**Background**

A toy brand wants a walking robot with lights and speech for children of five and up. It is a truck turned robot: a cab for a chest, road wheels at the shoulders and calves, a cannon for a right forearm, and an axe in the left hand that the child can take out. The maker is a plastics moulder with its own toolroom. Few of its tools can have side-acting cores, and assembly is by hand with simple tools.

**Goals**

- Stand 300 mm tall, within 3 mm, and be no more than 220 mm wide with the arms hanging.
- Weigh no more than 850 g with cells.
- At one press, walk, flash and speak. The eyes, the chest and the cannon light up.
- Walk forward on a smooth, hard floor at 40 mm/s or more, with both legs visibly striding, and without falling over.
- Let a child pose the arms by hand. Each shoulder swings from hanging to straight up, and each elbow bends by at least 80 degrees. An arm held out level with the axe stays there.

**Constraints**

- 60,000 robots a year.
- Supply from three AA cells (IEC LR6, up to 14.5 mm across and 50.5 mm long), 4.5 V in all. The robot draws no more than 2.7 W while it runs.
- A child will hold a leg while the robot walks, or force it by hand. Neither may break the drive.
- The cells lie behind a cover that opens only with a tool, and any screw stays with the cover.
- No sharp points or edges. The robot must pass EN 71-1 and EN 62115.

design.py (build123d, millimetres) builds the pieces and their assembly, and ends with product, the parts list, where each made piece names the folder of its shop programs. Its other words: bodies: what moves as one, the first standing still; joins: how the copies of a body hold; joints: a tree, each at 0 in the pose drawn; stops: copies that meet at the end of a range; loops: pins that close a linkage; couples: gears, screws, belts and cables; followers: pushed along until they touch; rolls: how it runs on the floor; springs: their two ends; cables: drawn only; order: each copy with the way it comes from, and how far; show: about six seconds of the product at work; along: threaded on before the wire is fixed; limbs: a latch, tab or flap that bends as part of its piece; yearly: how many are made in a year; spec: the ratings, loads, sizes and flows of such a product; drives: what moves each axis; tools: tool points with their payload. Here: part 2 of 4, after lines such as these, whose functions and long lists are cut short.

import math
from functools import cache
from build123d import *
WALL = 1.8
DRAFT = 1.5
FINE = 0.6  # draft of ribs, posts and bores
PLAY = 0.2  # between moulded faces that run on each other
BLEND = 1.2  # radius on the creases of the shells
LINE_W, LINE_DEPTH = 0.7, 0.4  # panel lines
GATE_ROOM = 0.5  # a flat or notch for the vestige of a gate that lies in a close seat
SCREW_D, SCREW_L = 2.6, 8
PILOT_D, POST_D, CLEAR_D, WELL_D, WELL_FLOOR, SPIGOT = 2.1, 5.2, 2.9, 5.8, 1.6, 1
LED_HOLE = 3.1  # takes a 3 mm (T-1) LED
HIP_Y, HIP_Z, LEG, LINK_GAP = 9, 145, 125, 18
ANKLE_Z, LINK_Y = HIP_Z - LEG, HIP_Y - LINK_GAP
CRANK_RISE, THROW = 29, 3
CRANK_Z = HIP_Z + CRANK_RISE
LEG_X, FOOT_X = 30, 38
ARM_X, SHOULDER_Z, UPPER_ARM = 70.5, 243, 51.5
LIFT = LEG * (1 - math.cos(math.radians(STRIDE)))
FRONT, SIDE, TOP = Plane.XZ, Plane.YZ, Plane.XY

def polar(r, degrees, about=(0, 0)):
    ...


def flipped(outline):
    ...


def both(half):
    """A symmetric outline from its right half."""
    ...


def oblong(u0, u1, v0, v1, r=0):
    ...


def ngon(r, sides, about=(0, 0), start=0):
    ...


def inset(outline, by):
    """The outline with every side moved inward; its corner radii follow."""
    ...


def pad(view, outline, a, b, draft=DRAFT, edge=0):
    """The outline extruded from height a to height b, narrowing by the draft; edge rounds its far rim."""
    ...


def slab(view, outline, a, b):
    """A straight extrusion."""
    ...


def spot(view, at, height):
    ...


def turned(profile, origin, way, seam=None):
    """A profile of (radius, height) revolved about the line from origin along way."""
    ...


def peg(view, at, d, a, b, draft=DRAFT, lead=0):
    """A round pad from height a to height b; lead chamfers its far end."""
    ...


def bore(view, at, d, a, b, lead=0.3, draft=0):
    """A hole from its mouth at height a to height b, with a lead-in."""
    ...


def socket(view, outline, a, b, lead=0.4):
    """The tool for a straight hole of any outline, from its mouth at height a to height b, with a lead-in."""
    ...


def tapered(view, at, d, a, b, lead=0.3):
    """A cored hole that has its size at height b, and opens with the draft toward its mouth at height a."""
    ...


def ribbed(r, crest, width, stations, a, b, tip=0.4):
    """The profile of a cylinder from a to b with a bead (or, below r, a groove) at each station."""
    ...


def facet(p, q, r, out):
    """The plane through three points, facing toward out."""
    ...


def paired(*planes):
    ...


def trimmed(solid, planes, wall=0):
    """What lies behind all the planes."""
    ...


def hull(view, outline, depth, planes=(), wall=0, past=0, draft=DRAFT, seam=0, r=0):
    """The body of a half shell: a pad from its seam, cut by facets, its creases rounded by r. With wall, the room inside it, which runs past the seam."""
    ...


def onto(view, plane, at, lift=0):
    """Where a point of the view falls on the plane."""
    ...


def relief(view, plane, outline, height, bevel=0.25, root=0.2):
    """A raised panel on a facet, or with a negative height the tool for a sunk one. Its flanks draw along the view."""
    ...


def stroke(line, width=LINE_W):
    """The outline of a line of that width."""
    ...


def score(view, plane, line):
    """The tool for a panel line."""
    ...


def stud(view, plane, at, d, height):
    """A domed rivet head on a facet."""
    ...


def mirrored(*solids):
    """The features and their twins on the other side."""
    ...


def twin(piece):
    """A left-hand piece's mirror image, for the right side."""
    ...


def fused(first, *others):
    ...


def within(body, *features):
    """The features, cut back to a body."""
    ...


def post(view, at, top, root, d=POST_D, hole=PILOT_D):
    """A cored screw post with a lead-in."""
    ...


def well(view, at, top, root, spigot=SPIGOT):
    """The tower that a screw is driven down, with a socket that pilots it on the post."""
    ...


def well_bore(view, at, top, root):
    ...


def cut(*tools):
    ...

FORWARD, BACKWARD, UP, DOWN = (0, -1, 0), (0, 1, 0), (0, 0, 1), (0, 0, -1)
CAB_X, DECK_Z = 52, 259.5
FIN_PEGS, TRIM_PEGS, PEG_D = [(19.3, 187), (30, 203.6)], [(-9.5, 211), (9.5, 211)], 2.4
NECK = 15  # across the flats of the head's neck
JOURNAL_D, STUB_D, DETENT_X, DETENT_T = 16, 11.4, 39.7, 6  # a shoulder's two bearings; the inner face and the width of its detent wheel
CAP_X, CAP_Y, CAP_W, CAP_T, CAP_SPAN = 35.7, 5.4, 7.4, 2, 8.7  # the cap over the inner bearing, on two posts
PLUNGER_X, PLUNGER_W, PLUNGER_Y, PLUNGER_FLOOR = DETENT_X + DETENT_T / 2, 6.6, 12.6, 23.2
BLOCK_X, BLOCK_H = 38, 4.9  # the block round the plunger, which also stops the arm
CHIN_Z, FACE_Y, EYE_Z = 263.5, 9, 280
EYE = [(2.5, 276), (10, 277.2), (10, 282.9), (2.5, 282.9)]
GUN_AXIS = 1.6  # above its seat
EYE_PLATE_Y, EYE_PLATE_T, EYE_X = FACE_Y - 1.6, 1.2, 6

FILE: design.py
@cache
def make_eye_lens():
    """Both eyes stand on a plate behind the mask; each has a bore for its own LED."""
    slope = facet((2.5, -13.8, 280), (2.5, -13.8, 283), (10, -12.2, 280), FORWARD)
    with BuildPart() as part:
        add(pad(FRONT, oblong(-10.5, 10.5, 275.4, 283.5, 1), EYE_PLATE_Y, EYE_PLATE_Y - EYE_PLATE_T))
        add(mirrored(hull(FRONT, EYE, 15, [slope], seam=EYE_PLATE_Y), stud(FRONT, slope, (EYE_X, EYE_Z), 4, 0.6)))
        cut(*mirrored(bore(FRONT, (EYE_X, EYE_Z), LED_HOLE, EYE_PLATE_Y - EYE_PLATE_T, 11.6, 0.1)))
    return part.part


@cache
def make_collar():
    gap = NECK / 2 + 0.05
    with BuildPart() as part:
        add(pad(TOP, both([(8.5, -19.5, 1), (14, -12, 1), (14, 6, 1), (11.5, 10), (gap, 10), (gap - 0.2, -gap)]), DECK_Z, CHIN_Z, FINE))
        cut(slab(FRONT, both([(3.2, CHIN_Z - 2.4), (4, CHIN_Z + 0.1)]), 18, 21).cut(pad(TOP, oblong(-6, 6, -18.8, -10), DECK_Z, CHIN_Z + 1, 3)))
        cut(pad(TOP, both([(7.5, -17), (12, -11), (12, 5), (gap + 1.7, 5), (gap + 1.7, -gap - 1.8)]), DECK_Z - 0.1, CHIN_Z - 1.8))
        # Room for the face's gate, under its chin
        cut(pad(TOP, oblong(-1.5, 1.5, -FACE_Y - 1.5, 0), CHIN_Z - GATE_ROOM, CHIN_Z + 1, -DRAFT))
    return part.part


@cache
def make_head_gun():
    """Two barrels side by side, on a peg."""
    with BuildPart() as part:
        add(turned([(0, -6.2), (2, -6), (2.8, -4), (2.8, 3), (2.4, 3.3), (2.4, 4.3), (2.8, 4.6), (2.8, 7.6, 0.6), (1.5, 8), (1.3, 8.8), (0, 8.9)], (2.4, 0, GUN_AXIS), FORWARD, (1, 0, 0)))
        add(turned([(0, -4.2), (1.8, -4), (1.8, 7, 0.5), (0.9, 7.3), (0.8, 8), (0, 8.1)], (-3.2, 0, GUN_AXIS), FORWARD, (1, 0, 0)))
        add([pad(TOP, oblong(-3, 2, -3, 3), GUN_AXIS, GUN_AXIS + h, 5) for h in (1, -GUN_AXIS)])
        split(bisect_by=TOP, keep=Keep.TOP)
        add(peg(TOP, (0, 0), PEG_D, 0.2, -3, 0, 0.3))
    return part.part


# ---------------------------------------------------------------- Shoulders and upper arms
# About the shoulder axis, with +x outward. The right arm takes the same pieces, turned about z.

WHEEL, TYRE_D, HUB_D = (1.5, 10), 37.6, 30
SHOULDER = [(-15, WHEEL[1]), (-15, -11), (-12, -16), (12, -16), (14, -13.3), (17.5, -12.3), (22, -3), (22, WHEEL[1])]
SHOULDER_Y, DRUM_Y, DRUM_D, TYRE_Y, HUB_PEG = 13, 10.5, 33.4, 14, 4
SHOULDER_SCREWS = [(1.5, 19), (10, -2)]
HEX, HEX_BORE = 12, 8.4  # spigot for the detent wheel
ARM_TOP, SWIVEL_D, SWIVEL_FLANGE, RING_SEAT, RING_CORD = -16.2, 14, 16.8, 11, 1.5
SWIVEL_STOP, SWIVEL_RIB, LUG_R, RING_Z, SQUEEZE = 45, 8.6, 10, -10.9, 0.2
SHOULDER_RANGE, STOP_REACH, FLANGE_R = (-30, 210), 18, 12
ARM_R, CHEEK_X, CHEEK_R, TONGUE_X, PIVOT_D = 11.3, 12, 11, 5, 7
ARM_SCREW = (0, -28)
ELBOW_SEAT, ELBOW_PILOT = 1, 0.6  # depth of the elbow's O-ring in the tongue, and of the pivot in the inner cheek
INNER_CHEEK = TONGUE_X - ELBOW_SEAT + RING_CORD * (1 - SQUEEZE)
PIVOT_END = -INNER_CHEEK - ELBOW_PILOT


def shoulder_body(way, wall=0.0):
    out, y = (0, -way, 0), -way * SHOULDER_Y
    bevels = [facet((0, y, -12.5), (9, y, -12.5), (0, y * 0.85, -16), out), facet((17, y, -8), (20, y, -1), (22, y * 0.8, -3), out)]
    seat = peg(FRONT, WHEEL, TYRE_D + 0.4 + 2 * wall, way * (DRUM_Y - wall), way * 15, -DRAFT)
    block = hull(FRONT, SHOULDER, way * SHOULDER_Y, bevels, wall, r=BLEND).cut(seat)
    return fused(block, peg(FRONT, WHEEL, DRUM_D - 2 * wall, -way * bool(wall), way * (DRUM_Y - wall)))


@cache
def make_shoulder(way):
    """way: 1 the half with the posts, -1 the half with the screws."""
    half = Keep.TOP if way > 0 else Keep.BOTTOM
    seam, inward, r = (0, way, 0), (-1, 0, 0), JOURNAL_D / 2
    wall_out, wall_in, wheel_in = ARM_X - CAB_X - 0.3, ARM_X - CAB_X + WALL + 0.3, ARM_X - DETENT_X
    flange, stub = wheel_in - DETENT_T, ARM_X - CAP_X + CAP_W / 2
    flats = [Plane((0, -way * HEX / 2 * math.cos(a), HEX / 2 * math.sin(a)), z_dir=(0, -way * math.cos(a), math.sin(a))) for a in (math.radians(60), math.radians(-60))]
    with BuildPart() as part:
        add(shoulder_body(way))
        # Journal, flange, the detent wheel's spigot and the stub for the inner bearing
        add(turned([(0, 14), (9.6, 14), (9.6, wall_out - 0.1), (r, wall_out), (r, wall_in), (FLANGE_R, wall_in + 0.1), (FLANGE_R, flange - 0.15), (0, flange)], (0, 0, 0), inward, seam).split(FRONT, half))
        add(hull(FRONT, oblong(0.3 - wheel_in, -wall_in - 1, -8, 8), way * HEX / 2, flats))
        add(turned([(0, flange), (STUB_D / 2, flange), (STUB_D / 2, stub - 0.5), (STUB_D / 2 - 0.5, stub), (0, stub + 0.2)], (0, 0, 0), inward, seam).split(FRONT, half))
        # The lug that meets the plunger's block at one end of the swing; the other half's lug backs it
        face = BLOCK_H + 0.07
        tip = polar(math.hypot(STOP_REACH, face), SHOULDER_RANGE[0] - math.degrees(math.atan(face / STOP_REACH)))
        lug = [(0, -face / math.cos(math.radians(SHOULDER_RANGE[0]))), tip, (7, -STOP_REACH + 0.8), (0, -STOP_REACH)]
        add(slab(SIDE, lug if way < 0 else flipped(lug), -wheel_in, -wall_in) & pad(FRONT, oblong(0.2 - flange, -wall_in - 0.15, -20, 0), 0, way * 15, 0.5))
        rib = pad(FRONT, oblong(-16, 12.5, RING_Z + 0.3, RING_Z + 2.9), 0, way * 14, -FINE)
        cut(shoulder_body(way, WALL).cut(rib))
        # Hollow journal, swivel seats and stop
        cut(turned([(0, 12.5), (6.2, 12.5), (6.2, wall_in), (HEX_BORE / 2, wall_in + 1), (HEX_BORE / 2, stub + 1), (0, stub + 1)], (0, 0, 0), inward, seam))
        squeezed, neck, pilot = RING_SEAT / 2 + RING_CORD * (1 - SQUEEZE), SWIVEL_D / 2 + 0.1, RING_SEAT / 2 + 0.2
        cut(turned([(0, -17), (neck, -17), (neck, -13.5), (squeezed, -13.4), (squeezed, RING_Z + 1.9), (pilot, RING_Z + 2), (pilot, RING_Z + 3.7), (0, RING_Z + 3.7)], (0, 0, 0), (0, 0, 1), seam))
        add(within(shoulder_body(way, 1.1), slab(TOP, both([(1, -way * SWIVEL_RIB), (5.4, -way * (SWIVEL_RIB + 4.4))]), -14.6, RING_Z + 0.5)))
        if way > 0:
            add(within(shoulder_body(1, 1.1), *[post(FRONT, at, 0, 14) for at in SHOULDER_SCREWS]))
        else:
            add([well(FRONT, at, 0, 0.8 - DRUM_Y) for at in SHOULDER_SCREWS])
            cut(*[well_bore(FRONT, at, 0, -14) for at in SHOULDER_SCREWS])
        cut(peg(FRONT, WHEEL, HUB_PEG + 0.1, way * 8, way * 12, 0))
    return part.part


HUB_FLOOR = 12.6


@cache
def make_shoulder_tyre():
    """Half a tyre, about its own axis z; over the drum its tread runs on to the seam."""
    r = TYRE_D / 2
    with BuildPart() as part:
        add(turned([(HUB_PEG / 2 + 0.2, DRUM_Y), (DRUM_D / 2 - 0.15, DRUM_Y), (DRUM_D / 2 + 0.15, 0), (r, 0), (r - 0.3, 12, 1.5), (r - 2.2, TYRE_Y, 1), (HUB_D / 2 + 0.3, TYRE_Y),
                    (HUB_D / 2 + 0.1, HUB_FLOOR), (HUB_PEG / 2 + 0.2, HUB_FLOOR)], (0, 0, 0), (0, 0, 1), (0, -1, 0)))
        cut(pad(TOP, oblong(-25, 25, -25, 0.5), -0.1, DRUM_Y))
        cut(*[pad(TOP, oblong(r - 0.5, r + 1, -0.35, 0.35), -0.1, TYRE_Y, -DRAFT).rotate(Axis.Z, a) for a in range(10, 370, 20)])
    return part.part


GUARD_Y = TYRE_Y + 0.2


@cache
def make_shoulder_hub(side):
    """A wheel hub with the guard that wraps round the tyre, about the wheel's axis z."""
    if side < 0:
        return twin(make_shoulder_hub(1))
    end = [(20.8, -12.8), (22.6, -12.8), (24, -6), (24, 6), (22.6, 12.8), (20.8, 12.8)]
    top, r = GUARD_Y + 3.2, HUB_D / 2
    slope = facet((19.5, 0, top), (19.5, 5, top), (24, 0, GUARD_Y + 0.9), (0, 0, 1))
    with BuildPart() as part:
        add(turned([(0, HUB_FLOOR), (r - 0.1, HUB_FLOOR), (r, GUARD_Y), (r - 0.2, GUARD_Y + 1), (r - 1.3, GUARD_Y + 1), (r - 1.7, GUARD_Y + 0.2), (0, GUARD_Y + 0.2)], (0, 0, 0), (0, 0, 1), (1, 0, 0)))
        add(trimmed(pad(TOP, [(0, -5.5), *end[1:5], (0, 5.5)], GUARD_Y, top), [slope]))
        add(pad(TOP, end, GUARD_Y, 0.05, 1))
        add(turned([(0, GUARD_Y), (5.9, GUARD_Y), (5.7, top + 1.4, 0.5), (4.2, top + 2.2), (2.2, top + 2.2), (2, top + 1.5), (0, top + 1.5)], (0, 0, 0), (0, 0, 1), (-1, 0, 0)))
        add([pad(TOP, ngon(1.75, 6, polar(11.2, a), a), GUARD_Y, GUARD_Y + 1.5, 8) for a in range(72, 324, 36)])
        add([stud(TOP, TOP.offset(GUARD_Y + 0.2), polar(7.8, a), 1.5, 0.5) for a in range(90, 300, 36)])
        add([relief(TOP, TOP.offset(top), stroke([(8.2, -2.8), (9, 4.5), (14, 7.6), (19, 8.6)], 1.5), 0.6), peg(TOP, (8.2, -3.6), 3.6, top - 0.2, top + 0.8, 10)])
        cut(*[pad(TOP, stroke([(13.5, v * 0.7), (25, v * 1.35)], 1.2), top - 1.4, top + 1, -12) for v in (-3.6, 0, 3.6)])
        add(peg(TOP, (0, 0), HUB_PEG, HUB_FLOOR + 0.2, DRUM_Y - WALL, 0, 0.3))
        cut(turned([(3, HUB_FLOOR - 0.1), (4.4, HUB_FLOOR - 0.1), (4.3, top - 0.6), (3.1, top - 0.6)], (0, 0, 0), (0, 0, 1)), peg(TOP, (0, 0), 2, DRUM_Y - WALL - 0.1, top - 0.2, FINE))
    return part.part


DETENT_R, NOTCHES, NOTCH_ANGLE, CREST_R, NOSE_R, NOSE_W = 12.2, 24, 120, 0.6, 1.5, 5.4
NOTCH_ROOT = DETENT_R * (math.cos(math.pi / NOTCHES) - math.sin(math.pi / NOTCHES) / math.tan(math.radians(NOTCH_ANGLE / 2)))
NOSE_Y = NOTCH_ROOT + NOSE_R / math.sin(math.radians(NOTCH_ANGLE / 2))
PLUNGER_L, PLUNGER_SEAT, PLUNGER_BORE, PLUNGER_LEAD = 8.8, 2, 4.4, 0.4
PLUNGER_R = 1.5  # its corners stand clear of the square guide, and one of them takes the gate


@cache
def make_detent_wheel():
    """Clicks every 15 degrees, at about 0.17 N m"""
    rim = [corner for k in range(NOTCHES) for corner in (polar(NOTCH_ROOT, 360 * k / NOTCHES), (*polar(DETENT_R, 360 * (k + 0.5) / NOTCHES), CREST_R))]
    hexagon = ngon((HEX - 0.1) / math.sqrt(3), 6, start=30)
    with BuildPart() as part:
        add(slab(TOP, rim, 0, DETENT_T))
        cut(socket(TOP, hexagon, 0, DETENT_T / 2, 0.6), socket(TOP, hexagon, DETENT_T, DETENT_T / 2, 0.6))
    return part.part


@cache
def make_plunger():
    """The square slider of a shoulder detent, about the axis x of its rounded nose; its spring lies inside it"""
    r = PLUNGER_W / 2
    with BuildPart() as part:
        add(pad(TOP, oblong(-r, r, -r, r, PLUNGER_R), PLUNGER_L - PLUNGER_LEAD, 0, 0.5))
        add(pad(TOP, oblong(-r, r, -r, r, PLUNGER_R), PLUNGER_L - PLUNGER_LEAD, PLUNGER_L, 30))
        add(peg(SIDE, (0, 0), 2 * NOSE_R, -NOSE_W / 2, NOSE_W / 2, 0).split(TOP, Keep.BOTTOM))
        cut(tapered(TOP, (0, 0), PLUNGER_BORE - 0.2, PLUNGER_L, PLUNGER_SEAT))
    return part.part


def elbow_housing(way):
    out, x, low = (way, 0, 0), way * CHEEK_X, -UPPER_ARM - CHEEK_R
    outline = [(-CHEEK_R, low, CHEEK_R), (CHEEK_R, low, CHEEK_R), (CHEEK_R, -37.5, 2), (-CHEEK_R, -37.5, 2)]
    return pad(SIDE, outline, 0, x, 1, 1.7).split(facet((x, 0, -42), (x, 5, -42), (x * 0.75, 0, -37.5), out), Keep.BOTTOM)


@cache
def make_upper_arm(way):
    """way: 1 the outer half, with the hose and the elbow's pivot; -1 the inner half, with the screws."""
    up, seam, elbow, floor = (0, 0, 1), (-way, 0, 0), (0, -UPPER_ARM), 10.9 - UPPER_ARM
    neck, spigot = SWIVEL_D / 2, RING_SEAT / 2
    cheek = TONGUE_X if way > 0 else INNER_CHEEK
    tube = ribbed(ARM_R, 12.6, 2.4, (-32, -28, -24), -39, ARM_TOP - 0.25)[:-1]
    tube += [(neck, ARM_TOP), (neck, -14.05), (SWIVEL_FLANGE / 2, -13.95), (SWIVEL_FLANGE / 2, RING_Z - 0.2), (spigot, RING_Z), (spigot, RING_Z + 3.2), (0, RING_Z + 3.4)]
    with BuildPart() as part:
        add(turned(tube, (0, 0, 0), up, seam))
        split(bisect_by=SIDE, keep=Keep.TOP if way > 0 else Keep.BOTTOM)
        add(elbow_housing(way))
        if way > 0:
            hose = [(0, -40), (3.1, -39.5, 2.6), *ribbed(3.1, 2.7, 1, (-33, -28.5, -24), -36, -21)[2:-2], (3.1, -17.3, 2.6), (0, -16.8)]
            add(turned(hose, (ARM_R, 0, 0), up, seam).split(SIDE.offset(ARM_R), Keep.TOP))
            add(pad(SIDE, oblong(-3.2, 3.2, -40.1, -16.7, 2), ARM_R, 9.5, -DRAFT))
        # Each half's lug meets a wedge in the shoulder, so that two share the load
        lug = SWIVEL_RIB * math.sin(math.radians(SWIVEL_STOP)) - math.cos(math.radians(SWIVEL_STOP))
        add(slab(TOP, oblong(way * 5, way * 12, -lug, lug), -13.9, RING_Z - 0.25) & peg(TOP, (0, 0), 2 * LUG_R, -15, RING_Z, 0).rotate(Axis.Z, 90 + 90 * way))
        cut(pad(SIDE, oblong(-14, 14, -66, floor), -way * 0.1, way * cheek))
        # Wire way and cored cheek
        cut(turned([(0, -42), (3, -42), (3, -38.8), (9.5, -38.4), (9.5, -18.5), (3.9, -18.1), (3.9, -7), (0, -7)], (0, 0, 0), up, seam))
        cut(turned([(5.4, -0.1), (9.2, -0.1), (8.9, CHEEK_X - cheek - 2.2), (5.6, CHEEK_X - cheek - 2.2)], (way * cheek, *elbow), (way, 0, 0)))
        # The pivot seats in the inner cheek, so that the fork's width, and not the screw's torque, squeezes the O-ring
        if way > 0:
            add(turned([(0, 0), (PIVOT_D / 2 - 0.4, 0), (PIVOT_D / 2 - 0.1, 0.3), (PIVOT_D / 2 + 0.02, 11), (0, 11)], (PIVOT_END, *elbow), (1, 0, 0)))
            cut(bore(SIDE, elbow, PILOT_D, PIVOT_END, CHEEK_X - 2, draft=FINE))
            add(post(SIDE, ARM_SCREW, 0, 10))
        else:
            add(well(SIDE, ARM_SCREW, 0, -10))
            cut(well_bore(SIDE, ARM_SCREW, 0, -14), bore(SIDE, elbow, PIVOT_D, -cheek, PIVOT_END, 0.1))
            cut(peg(SIDE, elbow, CLEAR_D, -4, -9, 0), peg(SIDE, elbow, WELL_D, PIVOT_END - WELL_FLOOR, -14, -DRAFT))
    return part.part


# ---------------------------------------------------------------- Forearms
# About the elbow axis, pointing along -y.

TONGUE = [(-17, 10.8), (10.8, 10.8, 10.8), (10.8, -7), (4, -10.8, 4), (-17, -10.8)]
FOREARM, FOREARM_X = [(-13.2, 9), (-17, 16), (-49.5, 16), (-59, 10.5), (-59, -10), (-55, -13.2), (-20, -13.2), (-13.2, -8)], 14
FIST, FIST_X = [(-55, 9.5), (-74.5, 9.5), (-78, 1), (-78, -10), (-75, -13), (-63, -13), (-55, -6)], 9.8
GRIP, SHANK, TANG, TANG_L = (-67, 9.5), 6.2, 7.6, 11.5  # the axe's tang sits in the fist, and its shank comes out below
BAY_RECESS = [(-17.5, -1), (-19, 8.5), (-41, 8.5), (-45, 4), (-44, -3.5), (-25, -3.5)]
FIST_SCREW, FOREARM_PEG, CANNON_SCREWS = (-50.5, -2.5), (-22, -7.5), [(-46, -12), (-21.5, -5.5)]
SHIELD_SCREWS, SHIELD_FOOT = [(-27.5, -5.5), (-37, -5.5)], 10.5
SHIELD_PLACE = {1: Pos(0, -6.8, -11) * Rot(-25, 0, 0), -1: Pos()}  # the left shield sits tilted
RECEIVER, RECEIVER_X = [(-13.2, 2.5), (-54, 2.5), (-54, -21), (-51, -24), (-24, -16), (-13.2, -8)], 10.5
BARREL_Z, MUZZLE, MUZZLE_R, TIP_R, LOWER_BARREL_Z = 2.3, 83.5, 10.4, 7.9, -12.8
TIP_Y, TIP_FLANGE_R = 80.2, 8.65
HANDLE, HANDLE_X = [(-21, 9), (-22.5, 19), (-36, 32), (-41, 32), (-77, 20.5), (-79.5, 17.5), (-79.5, 9), (-72, 9), (-71, 15.5), (-38.5, 25.5), (-31, 18), (-30, 9)], 4.3


def tongue(way, wall=0.0):
    return hull(SIDE, TONGUE, way * TONGUE_X, wall=wall, draft=1)


def elbow_eye(way, ring):
    """The sleeve round the elbow's pivot, and its bore; the inner half has a seat for the O-ring."""
    sleeve, hole = peg(SIDE, (0, 0), PIVOT_D + 3.2, 0, way * 4, -FINE), bore(SIDE, (0, 0), PIVOT_D + PLAY, way * TONGUE_X, -way, draft=0.5)
    if not ring:
        return sleeve, hole
    d, floor = PIVOT_D + 2.6 * RING_CORD, TONGUE_X - ELBOW_SEAT
    return fused(sleeve, peg(SIDE, (0, 0), d + 2.4, way * (floor - 1.5), way * 4, -DRAFT)), fused(hole, bore(SIDE, (0, 0), d, way * TONGUE_X, way * floor, 0.2))


def forearm_body(way, wall=0.0):
    out, x = (way, 0, 0), way * FOREARM_X
    bevels = [facet((x, -20, 10), (x, -50, 10), (way * 8.5, -30, 16), out), facet((x, -20, -9.5), (x, -50, -9.5), (way * 10.5, -30, -13.2), out),
              facet((x, -52, 0), (x, -52, 5), (way * 9.6, -59, 0), out), facet((x, -16.5, 0), (x, -16.5, 5), (way * 10.5, -13.2, 0), out)]
    arm = hull(SIDE, FOREARM, x, bevels, wall, r=BLEND)
    if way < 0:
        arm = arm.cut(pad(SIDE, inset(BAY_RECESS, -wall), x + 2.6 + wall, x - 1, -12))
    fist = way * FIST_X
    knuckles = [facet((fist, -71, 0), (fist, -71, 5), (way * 6.8, -76, 0), out), facet((way * 6.8, -76, 0), (way * 6.8, -76, 5), (way * 2, -78.2, 0), out),
                facet((fist, -60, 7), (fist, -70, 7), (way * 7.4, -65, 9.5), out), facet((fist, -60, -10.5), (fist, -70, -10.5), (way * 7.4, -65, -13), out)]
    return fused(max(arm.solids(), key=lambda solid: solid.volume), hull(SIDE, FIST, fist, knuckles, wall, r=WALL), tongue(way, wall))


def screwed(body, way, places, posts, depth=15):
    """Adds the posts or the wells of a seam that lies in x = 0."""
    if posts:
        add(within(body, *[post(SIDE, at, 0, way * depth) for at in places]))
    else:
        add(within(body, *[well(SIDE, at, 0, way * depth) for at in places]))
        cut(*[well_bore(SIDE, at, 0, way * (depth + 2)) for at in places])


def dowelled(at, way, depth):
    """A locating pin on the half of way 1, or its socket on the other."""
    return peg(SIDE, at, PEG_D, -2.4, depth, -0.5) if way > 0 else post(SIDE, at, 0, -depth, 4.8, PEG_D + 0.15)


@cache
def make_forearm(way):
    """The left forearm with its fist. way: 1 the outer half, -1 the inner half."""
    half, seam, (y, top) = Keep.TOP if way > 0 else Keep.BOTTOM, (-way, 0, 0), GRIP
    sleeve, pivot = elbow_eye(way, way < 0)
    with BuildPart() as part:
        add(forearm_body(way))
        piston = ribbed(4, 5.2, 2.6, (18.2, 22.2, 26.2, 30.2), 16.2, 32.6)[:-1] + [(2.8, 33), (2.8, 43), (0, 43.2)]
        add(turned(piston, (0, 0, 18), FORWARD, seam).split(SIDE, half))
        add(pad(SIDE, [(-18.5, 15), (-19.5, 16.6), (-39.5, 16.6), (-40.5, 15)], 0, way * 6.8))
        add(hull(SIDE, [(-41, 14), (-41.5, 22.6), (-46.5, 23), (-52.5, 13)], way * 4.2, draft=3, r=0.9))
        cut(*[pad(SIDE, stroke([(-64, z), (-80, z)], 0.9), -way * 0.1, way * 11, -DRAFT).cut(forearm_body(way, 0.55)) for z in (3.6, -1.6, -6.8)])
        cut(pad(SIDE, stroke([(-70, 6), (-70, -10)]), way * 5, way * 11, -DRAFT).cut(forearm_body(way, 0.35)))
        if way < 0:
            hose = [(0, 20), (3.4, 20.3, 2.8), *ribbed(3.4, 2.8, 1.1, (25, 28.5, 32, 35.5), 23, 38)[2:-2], (3.4, 43, 2.8), (0, 43.3)]
            add(turned(hose, (2.9 - FOREARM_X, 0, 2), FORWARD, (1, 0, 0)).split(SIDE.offset(2.9 - FOREARM_X), Keep.BOTTOM))
            add(pad(SIDE, [(-58, 6.5), (-67, 6.5), (-69.5, 2), (-62, 0.5), (-58, -3)], 1 - FIST_X, -FIST_X - 1.6, 20))
            add([relief(SIDE, facet((-14, -20, 10), (-14, -50, 10), (-8.5, -30, 16), (-1, 0, 0)), oblong(u - 1.4, u, 11, 15), 0.5) for u in (-30, -32.4)])
        cut(forearm_body(way, WALL))
        # Shield seats, elbow sleeve, screw post and locating pin
        if way > 0:
            places = [tuple((SHIELD_PLACE[1] * Pos(0, *at)).position)[1:] for at in SHIELD_SCREWS]
            add([peg(SIDE, at, POST_D + 3, SHIELD_FOOT - WELL_FLOOR, FOREARM_X - 1, -FINE) for at in places])
            cut(*[bore(SIDE, at, POST_D + 0.3, FOREARM_X, SHIELD_FOOT) for at in places], *[peg(SIDE, at, CLEAR_D, 7, 12, 0) for at in places])
        add(sleeve)
        screwed(forearm_body(way, 1.1), way, [FIST_SCREW], way > 0)
        add(dowelled(FOREARM_PEG, way, FOREARM_X - 1.1))
        add(within(forearm_body(way, 1.1), pad(SIDE, oblong(-79, y + 7, top - TANG_L + 1.2, top - TANG_L + 2.8), 0, way * 11, -FINE)))
        cut(pivot, *[pad(SIDE, oblong(y - w / 2 - 0.1, y + w / 2 + 0.1, low, top + 2), -way * 0.1, way * (w / 2 + 0.1), 1) for w, low in ((SHANK, -15), (TANG, top - TANG_L))])
    return part.part


def cannon_body(way, wall=0.0):
    half, seam, x = Keep.TOP if way > 0 else Keep.BOTTOM, (-way, 0, 0), way * RECEIVER_X
    if wall:
        barrel = [(0, 13.2 + wall), (RECEIVER_X - 0.2 - wall, 13.6 + wall), (RECEIVER_X - 0.2 - wall, 53.6 - wall), (6.8 - wall, 54 - wall), (6.8 - wall, 67 + wall),
                  (MUZZLE_R - wall, 68 + wall), (MUZZLE_R - wall, MUZZLE - 0.2 - wall), (0, MUZZLE - wall + 0.2)]
    else:
        r = RECEIVER_X - 0.2
        barrel = [(0, 13.3), (r, 13.7), *ribbed(r, r + 0.9, 2.6, (35, 39, 43), 0, 0)[2:-2], (r, 53.6, 1), (6.8, 54), *ribbed(6.8, 8.2, 2.6, (55.8, 59, 62.2, 65.4), 0, 0)[2:-2],
                  (6.8, 67), (MUZZLE_R, 68, 1), (MUZZLE_R, MUZZLE - 0.2, 0.8), (0, MUZZLE + 0.3)]
    barrel = turned(barrel, (0, 0, BARREL_Z), FORWARD, seam).split(SIDE.offset(-way * bool(wall)), half)
    receiver = hull(SIDE, [(u, v + (1.5 * wall if v > 0 else 0), *r) for u, v, *r in RECEIVER], x, [facet((x, -24, -13.5), (x, -50, -21), (x * 0.75, -50, -23.7), (way, 0, 0))], wall, r=0.9)
    return fused(barrel, receiver, tongue(way, wall))


@cache
def make_cannon(way):
    """The right forearm. way: 1 the inner half, -1 the outer half."""
    half, seam = Keep.TOP if way > 0 else Keep.BOTTOM, (-way, 0, 0)
    sleeve, pivot = elbow_eye(way, way > 0)
    lower = [(0, 52), (4.3, 52.2), *ribbed(4.3, 5, 2, (56.5, 59.7, 62.9, 66.1), 0, 0)[2:-2], (4.3, 70), (5, 70.3), (5, 83, 0.6), (3.4, 85), (0, 85.3)]
    path = Wire.make_polygon([(0, -27, 18), (0, -16.6, 28), (0, -16.6, 10)], close=False)
    path = path.fillet_2d(4, [path.vertices().sort_by(Axis.Z)[-1]])
    with BuildPart() as part:
        add(cannon_body(way))
        add(turned(lower, (0, 0, LOWER_BARREL_Z), FORWARD, seam).split(SIDE, half))
        add(hull(SIDE, oblong(-79.5, -69.5, -19, -3), way * 7.6, [facet((way * 7.6, -70, -8), (way * 7.6, -79, -8), (way * 5.2, -70, -19), (way, 0, 0))], r=0.9))
        add(hull(SIDE, HANDLE, way * HANDLE_X, draft=8, r=0.9))
        add(Solid.sweep(Face(Wire.make_circle(3.2, Plane(path @ 0, seam, path % 0))), path).split(SIDE, half))
        face = Plane((way * HANDLE_X, 0, 0), z_dir=(way, 0, 0))
        cut(*[score(SIDE, face, line) for line in ([(-27, 21.5), (-29.5, 18.5)], [(-29, 23.8), (-31.5, 20.8)])])
        add(stud(SIDE, face, (-35, 26.5), 1.6, 0.4))
        core, skin = hull(SIDE, HANDLE, way * HANDLE_X, wall=LINE_DEPTH, draft=8, r=0.9), cannon_body(way, LINE_DEPTH)
        cut(*[pad(SIDE, stroke(line), -way * 0.1, way * 6, -DRAFT).cut(core) for line in ([(-43.5, 33), (-41.5, 23.5)], [(-63.5, 26.5), (-61.5, 17)], [(-75, 23), (-70, 14.8)])])
        cut(*[tool.cut(skin) for tool in (pad(SIDE, oblong(-81.5, -77, 3.8, 4.8), way * 8, way * 12, -DRAFT), *[peg(SIDE, (y, 8), 1.6, way * 6, way * 12, -DRAFT) for y in (-46.5, -50.5)])])
        face = Plane((way * RECEIVER_X, 0, 0), z_dir=(way, 0, 0))
        add([relief(SIDE, face, oblong(-52.6, -50.6, z, z + 1.4), 0.6) for z in (-16.5, -14, -11.5)] + [relief(SIDE, face, oblong(-52.6, -47, -8, -2), 0.6)])
        cut(cannon_body(way, 1.6), pad(SIDE, oblong(-77.8, -71.2, -16, -4), -way * 0.1, way * 4.2), turned([(0, 54), (2.9, 54.3), (2.9, 82), (0, 83.3)], (0, 0, LOWER_BARREL_Z), FORWARD, seam))
        # The wall that carries the LED, behind the tip's flange
        add(turned([(LED_HOLE / 2, 78.6), (9.5, 78.4), (9.5, 80.1), (LED_HOLE / 2, 79.9)], (0, 0, BARREL_Z), FORWARD, seam).split(SIDE, half))
        add(sleeve)
        screwed(cannon_body(way, 1), way, CANNON_SCREWS, way < 0)
        cut(pivot, turned([(0, MUZZLE - 2.5), (TIP_R + 0.1, MUZZLE - 2.5), (TIP_R + 0.1, MUZZLE + 1), (0, MUZZLE + 1)], (0, 0, BARREL_Z), FORWARD, seam))
        cut(pad(SIDE, [polar(6.5, -12), polar(13, -12), (13, 13), polar(13, 102), polar(6.5, 102), (6, 6)], -way * 0.1, way * 1.8))
        if way < 0:
            cut(*[peg(SIDE, at, CLEAR_D, -7, -12, 0) for at in SHIELD_SCREWS])
    return part.part


@cache
def make_cannon_tip():
    """About its own axis z, from the back of its flange."""
    with BuildPart() as part:
        add(turned([(6.4, 0), (TIP_FLANGE_R, 0), (TIP_FLANGE_R, 1.35), (TIP_R, 1.35), (TIP_R - 0.1, 7.5, 4.5), (4, 9.8), (3.6, 11.8, 2), (0, 12.2), (0, 10.4), (2.3, 10.2), (2.7, 8.5), (6.3, 6.5, 3)], (0, 0, 0), (0, 0, 1)))
        crest = turned([(4, 5), (TIP_R - 0.4, 5), (TIP_R - 0.4, 8.2, 1.5), (3, 10.6), (3, 9.4)], (0, 0, 0), (0, 0, 1), (-1, 0, 0))
        rib = (pad(TOP, oblong(3.2, TIP_R, -0.7, 0.7), 5.2, 11, 1) & crest).cut(turned([(0, 0), (6.9, 0), (6.9, 6.6), (3, 9.2), (0, 9.2)], (0, 0, 0), (0, 0, 1), (-1, 0, 0)))
        add([rib.rotate(Axis.Z, a) for a in range(15, 375, 60)])
        split(bisect_by=SIDE.offset(TIP_FLANGE_R - GATE_ROOM), keep=Keep.BOTTOM)
    return part.part


SHIELD = [(-9, 29.5, 1), (-23.5, 26.5), (-26, 22.5), (-49.5, 20.5, 1), (-60, -3, 2), (-60.5, -17.5, 1), (-32, -19.5, 60), (-12, -18, 4), (1, 0, 1)]
SHIELD_IN, SHIELD_OUT, SHIELD_WALL = 15.6, 19.2, 2


@cache
def make_shield(side):
    face, inside = SIDE.offset(SHIELD_OUT), SHIELD_OUT - SHIELD_WALL + 0.2
    foot = FOREARM_X if side > 0 else RECEIVER_X
    (y0, z0), (y1, _) = SHIELD_SCREWS
    with BuildPart() as part:
        add(pad(SIDE, SHIELD, SHIELD_IN, SHIELD_OUT, 4, 0.6))
        cut(pad(SIDE, inset(SHIELD, SHIELD_WALL), SHIELD_IN - 0.1, SHIELD_OUT - SHIELD_WALL, 4))
        add([relief(SIDE, face, oblong(y - 1.2, y + 1.2, -17.4, -15.2), 0.9, 0.4) for y in (-14, -21, -28, -35, -42)])
        add(relief(SIDE, face, [(-13, -4), (-22, -12.5), (-42, -13.5), (-26, -7.5)], 0.7, 0.9))
        # Two posts, and gussets through them that bear on the forearm on both sides of the screws
        gusset = slab(FRONT, [(inside, -16), (foot, -12.5), (foot, 4), (inside, 13)], 0, 60)
        add([post(SIDE, at, SHIELD_FOOT, inside) for at in SHIELD_SCREWS])
        add([pad(SIDE, oblong(y - 0.6, y + 0.6, -20, 24), foot, inside, -DRAFT) & gusset for y in (y0, y1)])
        add(pad(SIDE, oblong(y1, y0, z0 - 0.6, z0 + 0.6), foot, inside, -DRAFT))
        cut(*[bore(SIDE, at, PILOT_D, SHIELD_FOOT, SHIELD_FOOT + SCREW_L - WELL_FLOOR + 0.9, draft=FINE) for at in SHIELD_SCREWS])
        if side < 0:
            mirror(about=SIDE, mode=Mode.REPLACE)
    return part.part


# The axe, from the top of the fist: its shank runs along z, the broad blade points to -y.
POINT_R = 2.2  # on every point of the blades, which leaves none sharp
BLADE = [(-2, 33), (-6.5, 33.5), (-10.7, 20, POINT_R), (-22.8, 17.2, POINT_R), (-36.5, 41, 45), (-36.5, 73, 45), (-23, 94.2, POINT_R), (-12.5, 86.5, 8), (-2, 76)]
FIN = [(2, 30), (6.8, 29.5), (10.3, 19.8, POINT_R), (24, 43, 60), (31.6, 65, POINT_R), (11, 81.5, POINT_R), (2, 76)]
SPIKE = [(-13.4, 84, POINT_R), (-1, 72), (11.7, 75.2, POINT_R), (8, 87, 12), (0.8, 98.8, POINT_R), (-7.5, 93.5, 12)]
SPINE = [(-7.5, 35), (0, 30), (9, 33), (11.5, 66.5), (2, 74), (-7.5, 73)]
BLADE_T, AXE_PEGS = 1.5, [(1, 37.5), (1.5, 66)]
SHANK_L, PRONG_GAP, CATCH_Z, CATCH_H = 31, 1, -22.4, 0.45

@cache
def make_axe(way):
    """way: 1 the half with the pegs, -1 the half with their sockets."""
    half, seam, out, up = Keep.TOP if way > 0 else Keep.BOTTOM, (-way, 0, 0), (way, 0, 0), (0, 0, 1)
    face = Plane((way * BLADE_T, 0, 0), z_dir=out)
    ridges = [facet((way * 4.2, 0, 80), (way * 1.4, 0.7, 98), (way * 1.4, s * 12, z), out) for s, z in ((1, 76), (-1, 84))]
    with BuildPart() as part:
        add([pad(SIDE, outline, 0, way * BLADE_T, 35) for outline in (BLADE, FIN)])
        add(hull(SIDE, SPIKE, way * 4.2, ridges))
        add(pad(SIDE, SPINE, 0, way * 4.8, 22))
        add(turned([(0, 2), (4.2, 2.2), *ribbed(4.2, 5.4, 2.4, (18.5, 22, 25.5, 29), 0, 0)[2:-2], (4.2, 35), (0, 35.2)], (0, 0, 0), up, seam).split(SIDE, half))
        add([pad(SIDE, oblong(-4.8, 4.8, 0.05, 2.8), 0, way * 4.6, 2), pad(SIDE, both([(TANG / 2 - 0.9, -TANG_L), (TANG / 2, 1 - TANG_L), (TANG / 2, 1)]), 0, way * TANG / 2, 1)])
        # The shank's halves are two prongs, whose beads snap out below the fist
        add(pad(SIDE, both([(SHANK / 2 - 1, -SHANK_L), (SHANK / 2, 1 - SHANK_L), (SHANK / 2, 1.5 - TANG_L)]), 0, way * SHANK / 2, 1))
        cut(pad(SIDE, oblong(-5, 5, -SHANK_L - 1, -TANG_L - 0.2), -way * 0.1, way * PRONG_GAP))
        bead = [(-0.1, CATCH_Z + 0.2), (CATCH_H, CATCH_Z - 1), (CATCH_H, CATCH_Z - 1.6), (-0.1, CATCH_Z - 4)]
        add(slab(FRONT, [(way * (SHANK / 2 + h), z) for h, z in bead], -2, 2))
        add([relief(SIDE, face, stroke(line, 1.3), 0.6, 0.35) for line in ([(-17, 86), (-24.5, 77.5), (-28.5, 64), (-28, 45), (-19.5, 22.5)], [(25.5, 65), (19.5, 46), (10.3, 27)])])
        add([relief(SIDE, face, [(-8, z - 1.6), (-8, z + 1.6), (-8 - reach, z + rise)], 0.8, 0.4) for z, reach, rise in ((70, 10, 5), (61, 11, 2.5), (50, 9, -2), (41, 13, -9))])
        cut(*[score(SIDE, face, [(-23.5 - 0.45 * k, 28 + k), (-26.5 - 0.45 * k, 27 + k)]) for k in (0, 1.7, 3.4)])
        cut(*[score(SIDE, face, line) for line in ([(-21, 88.5), (-26, 82.5), (-32, 82)], [(-27.4, 79), (-31.4, 67.5), (-31.4, 53), (-37.5, 47.5)], [(25, 57), (30, 55.4)], [(20.6, 44.8), (25.5, 43)], [(18, 39.6), (23, 37.5)])])
        cut(*[relief(SIDE, ridge, outline, -0.5, 0.4) for ridge, outline in zip(ridges, ([(1.4, 79), (7.6, 78), (1.8, 92)], [(-1.4, 81), (-1, 92), (-8.5, 85)]))])
        cut(relief(SIDE, Plane((way * 4.8, 0, 0), z_dir=out), [(-3.5, 40), (4, 39), (6.5, 64.5), (-3.5, 69)], -0.5, 0.5))
        # Hollow spine and grip, and the pegs that join the halves
        cut(pad(SIDE, inset(SPINE, 2.2), -way * 0.1, way * 3, 22), turned([(0, 16), (2.5, 16.2), (2.5, 29), (0, 29.2)], (0, 0, 0), up, seam))
        add([dowelled(at, way, 3.2) for at in AXE_PEGS])
    return part.part


# ---------------------------------------------------------------- Legs
# The left leg hanging straight; its halves part at x = LEG_X.

HIP_D, SHAFT_L, PIN_D, AXLE_D = 4, 76, 3, 2  # hip and link shafts; the pins of the ankle; axles
SHAFT_LEAD, PIN_LEAD, COLLAR_D, COLLAR_T = 0.8, 0.3, 5.6, 1.6
THIGH = [(-21.5, 92), (9.5, 92), (9.5, 112), (14.5, 128), (16, 148), (13.5, 152.5), (-19, 152.5), (-22.5, 141), (-21.5, 116)]
THIGH_X, THIGH_SCREW, THIGH_PEGS, THIGH_PEG_D = 11, (-0.5, 135.5), [(-15.5, 99), (3, 99)], 4
THIGH_BLOCK = {1: 8.5, -1: 12.5}  # width of the block above the knee, outward and inward
CRANK_PIN_D, LEVER_T, LEVER_W = 4, 3, 14
LINK_X, LINK_HUB, LINK_EYE, LINK_RIB = 34, 6.8, 7, 2.8
STOP_GAP = 0.1  # left between the link's eye and the end of its slot at the end of a stride


def thigh_body(way, wall=0.0):
    out, x = (way, 0, 0), LEG_X + way * THIGH_X
    bevel = facet((x, -19, 100), (x, -19, 150), (x - way * 3.5, -22.5, 120), out)
    return hull(SIDE, THIGH, x, [bevel], wall, seam=LEG_X, draft=1, r=BLEND)


@cache
def make_thigh(side, way):
    """way: 1 the outer half, -1 the inner half with the lever that the crank works."""
    if side < 0:
        return twin(make_thigh(1, way))
    x, hip = LEG_X + way * THIGH_X, (HIP_Y, HIP_Z)
    face = Plane((x, 0, 0), z_dir=(way, 0, 0))
    with BuildPart() as part:
        add(thigh_body(way))
        block = THIGH_BLOCK[way]
        add(pad(SIDE, [(-19, 129.8), (-25.5, 130), (-26, 137), (-23.5, 140), (-19, 140.5)], LEG_X, LEG_X + way * block, 2))
        add(pad(SIDE, [(-25, 130.6), (-26.8, 130.8), (-27, 134.5), (-25, 135)], LEG_X, LEG_X + way * (block - 4), 3))
        if way > 0:
            add([peg(SIDE, hip, 11, x - 0.2, x + 0.8, 10), relief(SIDE, face, oblong(-8, 1, 117.5, 127), 1, 0.9), relief(SIDE, face, oblong(-17.5, -14.5, 118, 142), 0.6)])
            add(turned([(3.4, -0.2), (5.5, -0.2), (5.2, 0.8), (3.7, 0.8)], (x, -4, 134), (1, 0, 0)))
        cut(thigh_body(way, WALL), pad(SIDE, oblong(-24, -18, 131.8, 137), LEG_X - way, LEG_X + way * 6.5))
        # Hip hub and lever. The link's eye comes out through a slot, whose ends stop a forced leg before the crank pin is strained
        add(peg(SIDE, hip, HIP_D + 3.6, LEG_X, x - way, -FINE))
        if way > 0:
            add(post(SIDE, THIGH_SCREW, LEG_X, x - 1))
            cut(tapered(SIDE, hip, HIP_D + 0.2, LEG_X, SHAFT_L / 2 + 0.8, 0.5), pad(SIDE, oblong(LINK_Y - 3.5, LINK_Y + 3.5, 90, 96), LEG_X - 1, LINK_X + LINK_RIB + 0.7))
        else:
            front, back, w, top = LINK_Y - 7, HIP_Y + 2.4, LEVER_W / 2, CRANK_Z + 9
            lever = [(front, 148), (back, 148), (back, 154), (HIP_Y + w, 164), (HIP_Y + w, top, 4), (HIP_Y - w, top, 4), (HIP_Y - w, 168), (HIP_Y - 13, 155), (front, 155, 2)]
            r, reach = LINK_EYE / 2 + PLAY, LINK_GAP * THROW / CRANK_RISE + LINK_EYE / 2 + STOP_GAP
            slot = oblong(LINK_Y - r, LINK_Y + r, HIP_Z - reach, HIP_Z + reach, r)
            cut(pad(SIDE, oblong(front, back, 150, 154), x + LEVER_T, LEG_X + 1, -FINE))
            add([slab(SIDE, lever, x, x + LEVER_T), slab(SIDE, inset(slot, -1.6), x + 1, x + LEVER_T), well(SIDE, THIGH_SCREW, LEG_X, x + 1)])
            r, reach = CRANK_PIN_D / 2 + 0.1, THROW + CRANK_PIN_D / 2 + 0.4
            cut(socket(SIDE, oblong(HIP_Y - r, HIP_Y + r, CRANK_Z - reach, CRANK_Z + reach, r), x, x + 4, 0.5), well_bore(SIDE, THIGH_SCREW, LEG_X, x - 1))
            cut(tapered(SIDE, hip, HIP_D + 0.2, LEG_X, x + 0.6), bore(SIDE, hip, HIP_D + 0.2, x, x + 1, 0.6), socket(SIDE, slot, x + LEVER_T, x - 1, 0.3))
        cut(*[peg(SIDE, at, THIGH_PEG_D + 0.1, x + way, x - 3 * way, 0) for at in THIGH_PEGS])
    return part.part


# Sections of the shin: z, inner x, outer x, y at the front corner, y at the back.
SHIN = [(6, 11, 60.3, -24, 22), (37, 11, 60.5, -26.5, 28), (70, 11, 59, -27, 33), (97, 11, 55.5, -25, 22), (119, 11, 51, -22.5, 9.5)]
SHIN_FRONT, SHIN_TOP = -29, 113
SHIN_CUT = [(-35, 37), (-17, 37), (-7, 32), (-1.2, 24), (-1.2, 10, 10), (19.2, 10, 10), (19.2, 25), (23, 31), (40, 36)]
CALF, CALF_X, CALF_D, CALF_HUB_D, CALF_T = (4, 76), 62.5, 42, 30, 6.5
SHIN_SCREWS, SHIN_SCREW_X = [(-1.5, 49), (24, 55), (-1.5, 84), (16.5, 90)], 43
ANKLE_RIB, ANKLE_RIB_GAP = 1, 0.6  # its thickness, and its gap to the foot's tower
WORKS = [(-12, 40), (-6, 34.5), (15, 34.5), (20, 42), (23.5, 68), (12.5, 96), (6.5, 104), (-12.5, 104), (-15.5, 72)]
WORKS_X = 13.6
ANKLE_RECESS = [(-13, 41), (-10.5, 51.5), (14, 51), (19, 43), (17, 31.5), (3, 31.5), (-5, 34.5)]
SPLAY, FRAME_AT, WINDOW_W, WINDOW_Z = 3.5, (32, 0, 77), 12.4, (-34, 30)
FRAME_PLACE = Pos(FRAME_AT) * Rot(0, -SPLAY, 0)


def shin_loft(way, wall):
    wires = []
    for z, inner, outer, corner, back in SHIN:
        x = outer if way > 0 else inner
        front = (48.5 - 0.062 * (z - 37), SHIN_FRONT + 0.25) if way > 0 else (18.5 - 0.035 * (z - 37), SHIN_FRONT + 0.2)
        points = [(LEG_X - way * (wall + 8 * bool(wall)), SHIN_FRONT), front, (x - way * (2.6 if way > 0 else 1.6), corner), (x, corner + 9), (x, back - 7), (x - way * 5, back - 0.6), (LEG_X - way * (wall + 8 * bool(wall)), back)]
        if way > 0:
            points[1] = (min(front[0], x - 6), front[1])
        wires.append(Wire.make_polygon([(u, v, z) for u, v, _ in inset(points, wall)]))
    return Solid.make_loft(wires)


def shin_body(way, wall=0.0):
    out, x = (way, 0, 0), 61 if way > 0 else 10
    body = shin_loft(way, wall)
    top = [facet((LEG_X, 0, SHIN_TOP), (LEG_X, 9, SHIN_TOP), (LEG_X + way * 20, 0, SHIN_TOP - 0.5), (0, 0, 1)),
           facet((52.5 if way > 0 else 11, 0, 107), (52.5 if way > 0 else 11, 9, 107), (46 if way > 0 else 15.5, 0, 112.5), out)]
    body = trimmed(body, top, wall)
    if way < 0:
        return max(body.cut(pad(SIDE, inset(WORKS, -wall), WORKS_X + wall, x, -10)).solids(), key=lambda solid: solid.volume)
    r = CALF_D / 2 + 1.2
    fender = turned(inset([(-wall, 44), (r + 12, 44), (r + 10, 54), (r + 0.5, 58.5, 3.5), (r, CALF_X), (-wall, CALF_X)], wall), (0, *CALF), (1, 0, 0), (0, 0, -1))
    return fused(body, fender & pad(SIDE, inset([(-22, 45), (23, 45), (30, 63, 30), (30, 77, 30), (17, 103), (-21, 103)], wall), 44, 64))


def works():
    """Mock gears, links and pivots on the inside of the calf."""
    face = Plane((WORKS_X, 0, 0), z_dir=(-1, 0, 0))
    gear = lambda at, r, teeth: [polar(r - 1.2 * (k % 4 > 1), 360 * (k + 0.15 * (-1) ** k) / (4 * teeth), at) for k in range(4 * teeth)]
    out = [relief(SIDE, face, gear(at, r, teeth), h, 0.12) for at, r, teeth, h in (((-3, 68), 8.5, 10, 1.2), ((11, 54), 6.5, 8, 1.3), ((12, 72), 5.5, 7, 1))]
    out += [relief(SIDE, face, stroke(line, 2.4), 1.8, 0.4) for line in ([(-8, 100), (-10, 80), (-3, 68)], [(6.5, 89), (12, 72), (11, 54)], [(20, 72), (17, 45), (6, 38)])]
    out.append(turned([(4, -0.2), (6, -0.2), (5.8, 2.6), (4.2, 2.6)], (WORKS_X, 3, 96), (-1, 0, 0)))
    return out + [peg(SIDE, at, 4, WORKS_X + 0.2, WORKS_X - 2.3, 5, 0.4) for at in ((3, 96), (-3, 68), (12, 72), (11, 54))]


def ankle_rib(way):
    """From the ankle pin's boss up to the two front screws. It keeps the cheek on the pin, and stops a foot that is pushed sideways"""
    screws, lean = SHIN_SCREWS[::2], math.radians(DRAFT)
    edge = Plane((FOOT_X + way * (TOWER_X + ANKLE_RIB_GAP), HIP_Y, ANKLE_Z), z_dir=(-way * math.cos(lean), 0, -math.sin(lean)))
    rib = pad(SIDE, stroke([(HIP_Y, ANKLE_Z), *screws], ANKLE_RIB), FOOT_X + way * (TOWER_X - 2), 64 if way > 0 else 9, -FINE)
    return trimmed(rib, [edge]).cut(*[peg(SIDE, at, POST_D - 1, 0, 70, 0) for at in screws]).solids()


@cache
def make_shin(side, way):
    """way: 1 the outer half with the wheel arch, -1 the inner half with the screws."""
    if side < 0:
        return twin(make_shin(1, way))
    ankle, x = (HIP_Y, ANKLE_Z), 60.4 if way > 0 else 11
    with BuildPart() as part:
        add(shin_body(way))
        skin = shin_body(way, LINE_DEPTH)
        cut(*[pad(SIDE, stroke([(-32, z), (-20.5 if way > 0 else -17, z)]), LEG_X + way * 9, x + way * 4, -DRAFT).cut(skin) for z in (53.5, 70.5)])
        add(turned([(0, -4), (9.5, -4), (9.1, 0.9), (7.6, 0.9), (7.3, 0.3), (4.8, 0.3), (4.5, 1.2), (2.6, 1.2), (2.3, 0.4), (0, 0.4)], (x, *ankle), (way, 0, 0)))
        add([peg(SIDE, polar(8.3, a, ankle), 1.8, x, x + way * 1.8, 5) for a in (45, 135, 225, 315)])
        if way > 0:
            cut(*[pad(SIDE, stroke([polar(CALF_D / 2 + 2, a, CALF), polar(CALF_D / 2 + 6.5, a, CALF)]), 50, 64, -DRAFT).cut(skin) for a in (140, 195, 235)])
            cut(*[peg(SIDE, polar(CALF_D / 2 + 2.6, a, CALF), 1.6, 52, 64, -DRAFT).cut(skin) for a in (134, 146, 189, 201)])
            cut(pad(SIDE, ANKLE_RECESS, 56, 63, -DRAFT).cut(skin))
            add([turned([(2, -1), (4.6, -1), (4.3, 1), (2.3, 1)], (60.3, -5.5, 45.5), (1, 0, 0)), pad(SIDE, stroke([(3, 47), (10, 34), (15.5, 44)], 2), 59.5, 61.2, 10)])
            add([pad(SIDE, stroke([(1.2 * k - 5.5, 39.3 - 1.7 * k), (1.2 * k - 1.5, 41.3 - 1.7 * k)], 1.3), 59.5, 61, 10) for k in range(4)])
        else:
            cut(*[pad(SIDE, oblong(y - 0.6, y + 0.6, 108.3, 111.8), 20, 9, -DRAFT).cut(skin) for y in (-6, -2.4, 1.2)])
            add(works())
            add([peg(SIDE, at, WELL_D + 3.4, WORKS_X + 0.5, 10.4, 3) for at in SHIN_SCREWS])
        cut(shin_body(way, WALL))
        cut(pad(SIDE, [*SHIN_CUT, (40, 0), (-35, 0)], LEG_X - way, x + way * 4, FINE))
        # Screw posts, thigh pegs and the ankle pin's boss
        inner = [post(SIDE, at, SHIN_SCREW_X, 64) if way > 0 else well(SIDE, at, SHIN_SCREW_X, 9) for at in SHIN_SCREWS]
        r, seat = THIGH_PEG_D / 2, LEG_X + way * (THIGH_X + 0.1)
        boss = [(0.9, -WALL), (r - 0.3, -WALL), (r, 0.3 - WALL), (r, 0), (r + 1.1, 0), (r + 1.3, 23), (0.7, 23)]
        inner += [turned(boss, spot(SIDE, at, seat), (way, 0, 0)) for at in THIGH_PEGS]
        inner += [peg(SIDE, ankle, 7, FOOT_X + way * (TOWER_X + 0.4), x + way, -FINE), *ankle_rib(way)]
        add(within(fused(shin_body(way, 1.1), peg(SIDE, (0, 70), 90, 24, SHIN_SCREW_X + 2, 0)) if way < 0 else shin_body(way, 1.1), *inner))
        cut(tapered(SIDE, ankle, PIN_D + 0.02, FOOT_X + way * (TOWER_X + 0.4), FOOT_X + way * (ANKLE_PIN / 2 + 0.2)))
        cut(peg(SIDE, ankle, 4.2, x + way * 2, FOOT_X + way * (ANKLE_PIN / 2 + 1.6)))
        if way > 0:
            cut(peg(SIDE, CALF, HUB_PEG + 0.1, 59, 64, 0))
        else:
            cut(*[well_bore(SIDE, at, SHIN_SCREW_X, 9) for at in SHIN_SCREWS])
        jamb = Plane(FRAME_PLACE * Pos(way * (WINDOW_W + 0.1), 0, 0) * Plane((0, 0, 0), z_dir=(way, 0, 0)).location)
        cut(trimmed(pad(SIDE, oblong(-31, -25.5, *[FRAME_AT[2] + z for z in WINDOW_Z]), LEG_X - way, LEG_X + way * 20, FINE), [jamb]))
        cut(pad(SIDE, oblong(-21.7, 10.2, 108, 120), LEG_X - way, LEG_X + way * (THIGH_X + 0.1), 1))
    return part.part


@cache
def make_calf_tyre():
    r = CALF_D / 2
    with BuildPart() as part:
        add(turned([(r - 1.8, 0), (r, 0), (r - 0.3, 1.5, 3), (r - 3, CALF_T, 2), (CALF_HUB_D / 2 + 0.3, CALF_T), (CALF_HUB_D / 2 + 0.1, CALF_T - 1.5), (4, CALF_T - 1.5), (4, CALF_T - 3.1),
                    (r - 4.5, CALF_T - 3.1), (r - 2, 1.2)], (0, 0, 0), (0, 0, 1)))
        tread = turned([(r - 0.5, -0.5), (r + 2, -0.5), (r + 2, CALF_T + 1), (r - 4, CALF_T + 1), (r - 3.4, CALF_T - 0.4), (r - 0.75, 1.5)], (0, 0, 0), (0, 0, 1), (0, 1, 0))
        groove = pad(TOP, oblong(r - 5, r + 1.5, -0.35, 0.35), -0.2, CALF_T + 0.5, -DRAFT) & tread
        cut(*[groove.rotate(Axis.Z, a) for a in range(9, 369, 18)])
    return part.part


@cache
def make_calf_hub():
    # Wheel nuts and peg
    r, floor = CALF_HUB_D / 2, CALF_T - 1.5
    with BuildPart() as part:
        add(turned([(0, -WALL), (HUB_PEG / 2 - 0.3, -WALL), (HUB_PEG / 2, 0.3 - WALL), (HUB_PEG / 2, 0), (3.7, 0), (3.8, floor), (r, floor), (r - 0.2, CALF_T + 1.2, 0.8), (r - 2, CALF_T + 1.2, 0.6),
                    (r - 3, CALF_T + 0.1), (5, CALF_T + 0.1), (4.5, CALF_T + 1.2), (2.2, CALF_T + 1.2), (2, 1.6), (0, 1.6)], (0, 0, 0), (0, 0, 1)))
        add([pad(TOP, ngon(1.6, 6, polar(8.3, a), a), CALF_T - 0.1, CALF_T + 1.1, 8) for a in range(0, 360, 45)])
    return part.part


# The shin frame and the mock damper in it, upright about the frame's middle.
KNEE = both([(13.6, -38.8), (14.4, 23), (14, 36), (10.5, 52.3)])
KNEE_Y, DECK_Y = -SHIN_FRONT + 0.05, 33.5
UPPER_WINDOW, LOWER_WINDOW = both([(7.6, 11), (12.2, 27.5), (9.4, 37.4)]), both([(10.2, -36.8), (10.2, -17, 20), (7, -4.8)])
WINDOW_LAND = [(-46, 11), (-35, 27.5), (-42, 37.4)]  # a side cut that leaves a land where the upper window runs out in the bevel
KNEE_FACES = [facet((0, y0, z0), (5, y0, z0), (0, y1, z1), FORWARD) for (y0, z0), (y1, z1) in
              [((-36.5, -39), (-44, -4)), ((-44, -4), (-45, 9)), ((-45, 9), (-41.5, 39)), ((-41.5, 39), (-36.5, 52.3))]]
KNEE_BEVEL = facet((14, -32.5, -36), (14, -32.5, 34), (9, -45, 3), FORWARD)
DAMPER_PEGS = [(-7.5, 3), (7.5, 3)]


@cache
def make_shin_frame():
    planes = [*KNEE_FACES, *paired(KNEE_BEVEL)]
    _, bridge, _, cap = KNEE_FACES
    with BuildPart() as part:
        add(hull(FRONT, KNEE, 47, planes, seam=KNEE_Y, r=0.9))
        add(mirrored(hull(FRONT, [(10, -1), (17.5, -1), (17.5, 16.5), (10, 13)], 41, [facet((12, -40, 0), (12, -40, 9), (17.5, -34, 0), FORWARD), facet((12, -40, 9), (16, -40, 9), (14, -33, 16.5), FORWARD)], seam=KNEE_Y)))
        add(pad(FRONT, both([(13.7, 37.4), (10.5, 52.3)]), KNEE_Y, 23.5))
        for x in (-4.6, 4.6):
            centre = onto(FRONT, cap, (x, 43.6))
            add(turned([(0, -1), (3.9, -1), (3.9, 0), (3.1, 1.3), (2.5, 1.3), (2.2, 1.7), (0, 1.9)], centre, cap.z_dir))
        add([stud(FRONT, bridge, (x, 0.6), 3.4, 1.1) for x in (-5.7, 5.7)])
        add([relief(FRONT, bridge, both([(w - 0.5, z), (w, z + 1.5)]), 0.5) for w, z in ((2.2, 1.5), (3, 3.7), (3.8, 5.9))])
        add(mirrored(relief(FRONT, cap, stroke([(9.3, 39.8), (8.7, 51)], 1.2), 0.6)))
        cut(relief(FRONT, cap, oblong(-7.4, 7.4, 48.4, 50.6), -0.5), *mirrored(score(FRONT, KNEE_BEVEL, [(12.3, -35.5), (12.3, -3)])))
        cut(hull(FRONT, KNEE, 47, planes, 1.6, 7, seam=KNEE_Y), pad(FRONT, UPPER_WINDOW, 30, 48, -DRAFT), pad(FRONT, LOWER_WINDOW, 30, 48, -DRAFT))
        cut(slab(SIDE, WINDOW_LAND, -15, 15))
        add(within(hull(FRONT, KNEE, 47, planes, 1, seam=KNEE_Y), *[peg(FRONT, at, PEG_D, DECK_Y - 1.6, 46, -FINE) for at in DAMPER_PEGS]))
    return part.part


@cache
def make_damper():
    """Its flange lies behind the shin's front wall and traps the frame there."""
    low, high = WINDOW_Z
    axis, up, flange = (0, -DECK_Y, 0), (0, 0, 1), -SHIN_FRONT - WALL - 0.5
    ram = [(0, 10), (5.6, 10.3, 1.5), *ribbed(6.9, 6.4, 1, (17.5, 23, 28), 0, 0)[2:-2], (6.9, 31, 1.5), (8.8, 31.3, 0.5), (8.8, 33.4, 1), (0, 35)]
    coil = [(0, -28), (6.2, -27.7), (6.2, -18.8, 0.6), (4.6, -18.5), *ribbed(4.6, 6.2, 2.8, (-14, -10.5, -7), 0, 0)[2:-2], (4.6, -4), (0, -3.7)]
    with BuildPart() as part:
        add(pad(FRONT, oblong(-WINDOW_W - 1.4, WINDOW_W + 1.4, low + 3, high - 6, 1), flange, flange - 1.5))
        add(slab(FRONT, both([(0, low + 0.1), (WINDOW_W, low + 0.9), (WINDOW_W, high - 0.9), (0, high - 0.1)]), flange - 0.4, KNEE_Y))
        add(pad(FRONT, oblong(-11.8, 11.8, -36.9, 38.6), KNEE_Y, DECK_Y, 6))
        add([turned(profile, axis, up, BACKWARD).split(FRONT.offset(DECK_Y - 0.01), Keep.TOP) for profile in (ram, coil)])
        add(slab(SIDE, [(-33, -36), (-44, -35.7, 3.5), (-44, -27.5, 4), (-33, -21.5)], -9, 9) & pad(FRONT, oblong(-8.8, 8.8, -40, -18), 33, 45))
        cut(pad(FRONT, oblong(-9.8, 9.8, -35, 36.7), 24, DECK_Y - 1.6))
        cut(*[turned([(0, a), (r, a + 0.3), (r, b), (0, b + 0.3)], (0, 1.7 - DECK_Y, 0), up, BACKWARD) for r, a, b in ((5, 12.5, 31.5), (3.2, -26, -6))])
        cut(pad(FRONT, oblong(-7, 7, -31.4, -27), 31, 41))
        cut(*[peg(FRONT, at, PEG_D + 0.15, 31, 35, 0) for at in DAMPER_PEGS])
    return part.part


@cache
def make_link():
    """The parallelogram's second side, which keeps the sole level"""
    top, bottom = (LINK_Y, HIP_Z), (LINK_Y, ANKLE_Z)
    ends = {1: LEG_X + THIGH_X - WALL - 0.3, -1: LEG_X - THIGH_X}
    with BuildPart() as part:
        for way, end in ends.items():
            add([pad(SIDE, oblong(LINK_Y - w, LINK_Y + w, ANKLE_Z, HIP_Z), LINK_X, LINK_X + way * h, 2) for w, h in ((2.5, 1.5), (0.9, LINK_RIB))])
            add([peg(SIDE, top, LINK_EYE + 0.3, LINK_X, end, FINE), peg(SIDE, bottom, 6.6, LINK_X, FOOT_X + way * LINK_HUB, 1)])
        for way, end in ends.items():
            cut(tapered(SIDE, top, HIP_D + PLAY, end, sum(ends.values()) / 2, 0.6), tapered(SIDE, bottom, PIN_D + PLAY, FOOT_X + way * LINK_HUB, LINK_X))
    return part.part


# ---------------------------------------------------------------- Feet
# About the foot's middle line, on the floor.

FOOT, SOLE_Z, AXLE_Z = both([(15.5, -48), (21.6, -31), (21.6, 18), (17, 38.5)]), 0.2, 6 - LIFT
INSTEP = [(-49.8, -5), (-44.5, 11.5), (-33, 20, 25), (-19, 27.5, 7), (-6, 23, 8), (2, 8.5, 4), (40, 7), (40, -5)]
TOE_BEVELS = paired(facet((21, -30, 12), (21, -10, 19), (14, -19, 28), (1, 0, 1)), facet((15.5, -48, 0), (21.6, -31, 0), (13, -44.5, 11.5), (1, -1, 0)))
TOWER_X, TOWER_TOP, ANKLE_PIN, LINK_PIN = 16.5, 42, 40, 33
ROLLERS, ROLLER_D, ROLLER_W, PAWL_GAP = (-28, 14), 12, 14, 9.5
CHEEK, SOLE_SCREWS, SOLE_SCREW_Z = 7.3, [(0, -39.5), (0, 31)], 4.6
RATCHET_R, RATCHET_ROOT, RATCHET_TEETH, RATCHET_W, TYRE_BORE = 4.6, 3.6, 10, 3.5, 7
PAWL_AT = 58  # where the pawl meets the ratchet, in degrees above its pivot: below 61 the load draws it in
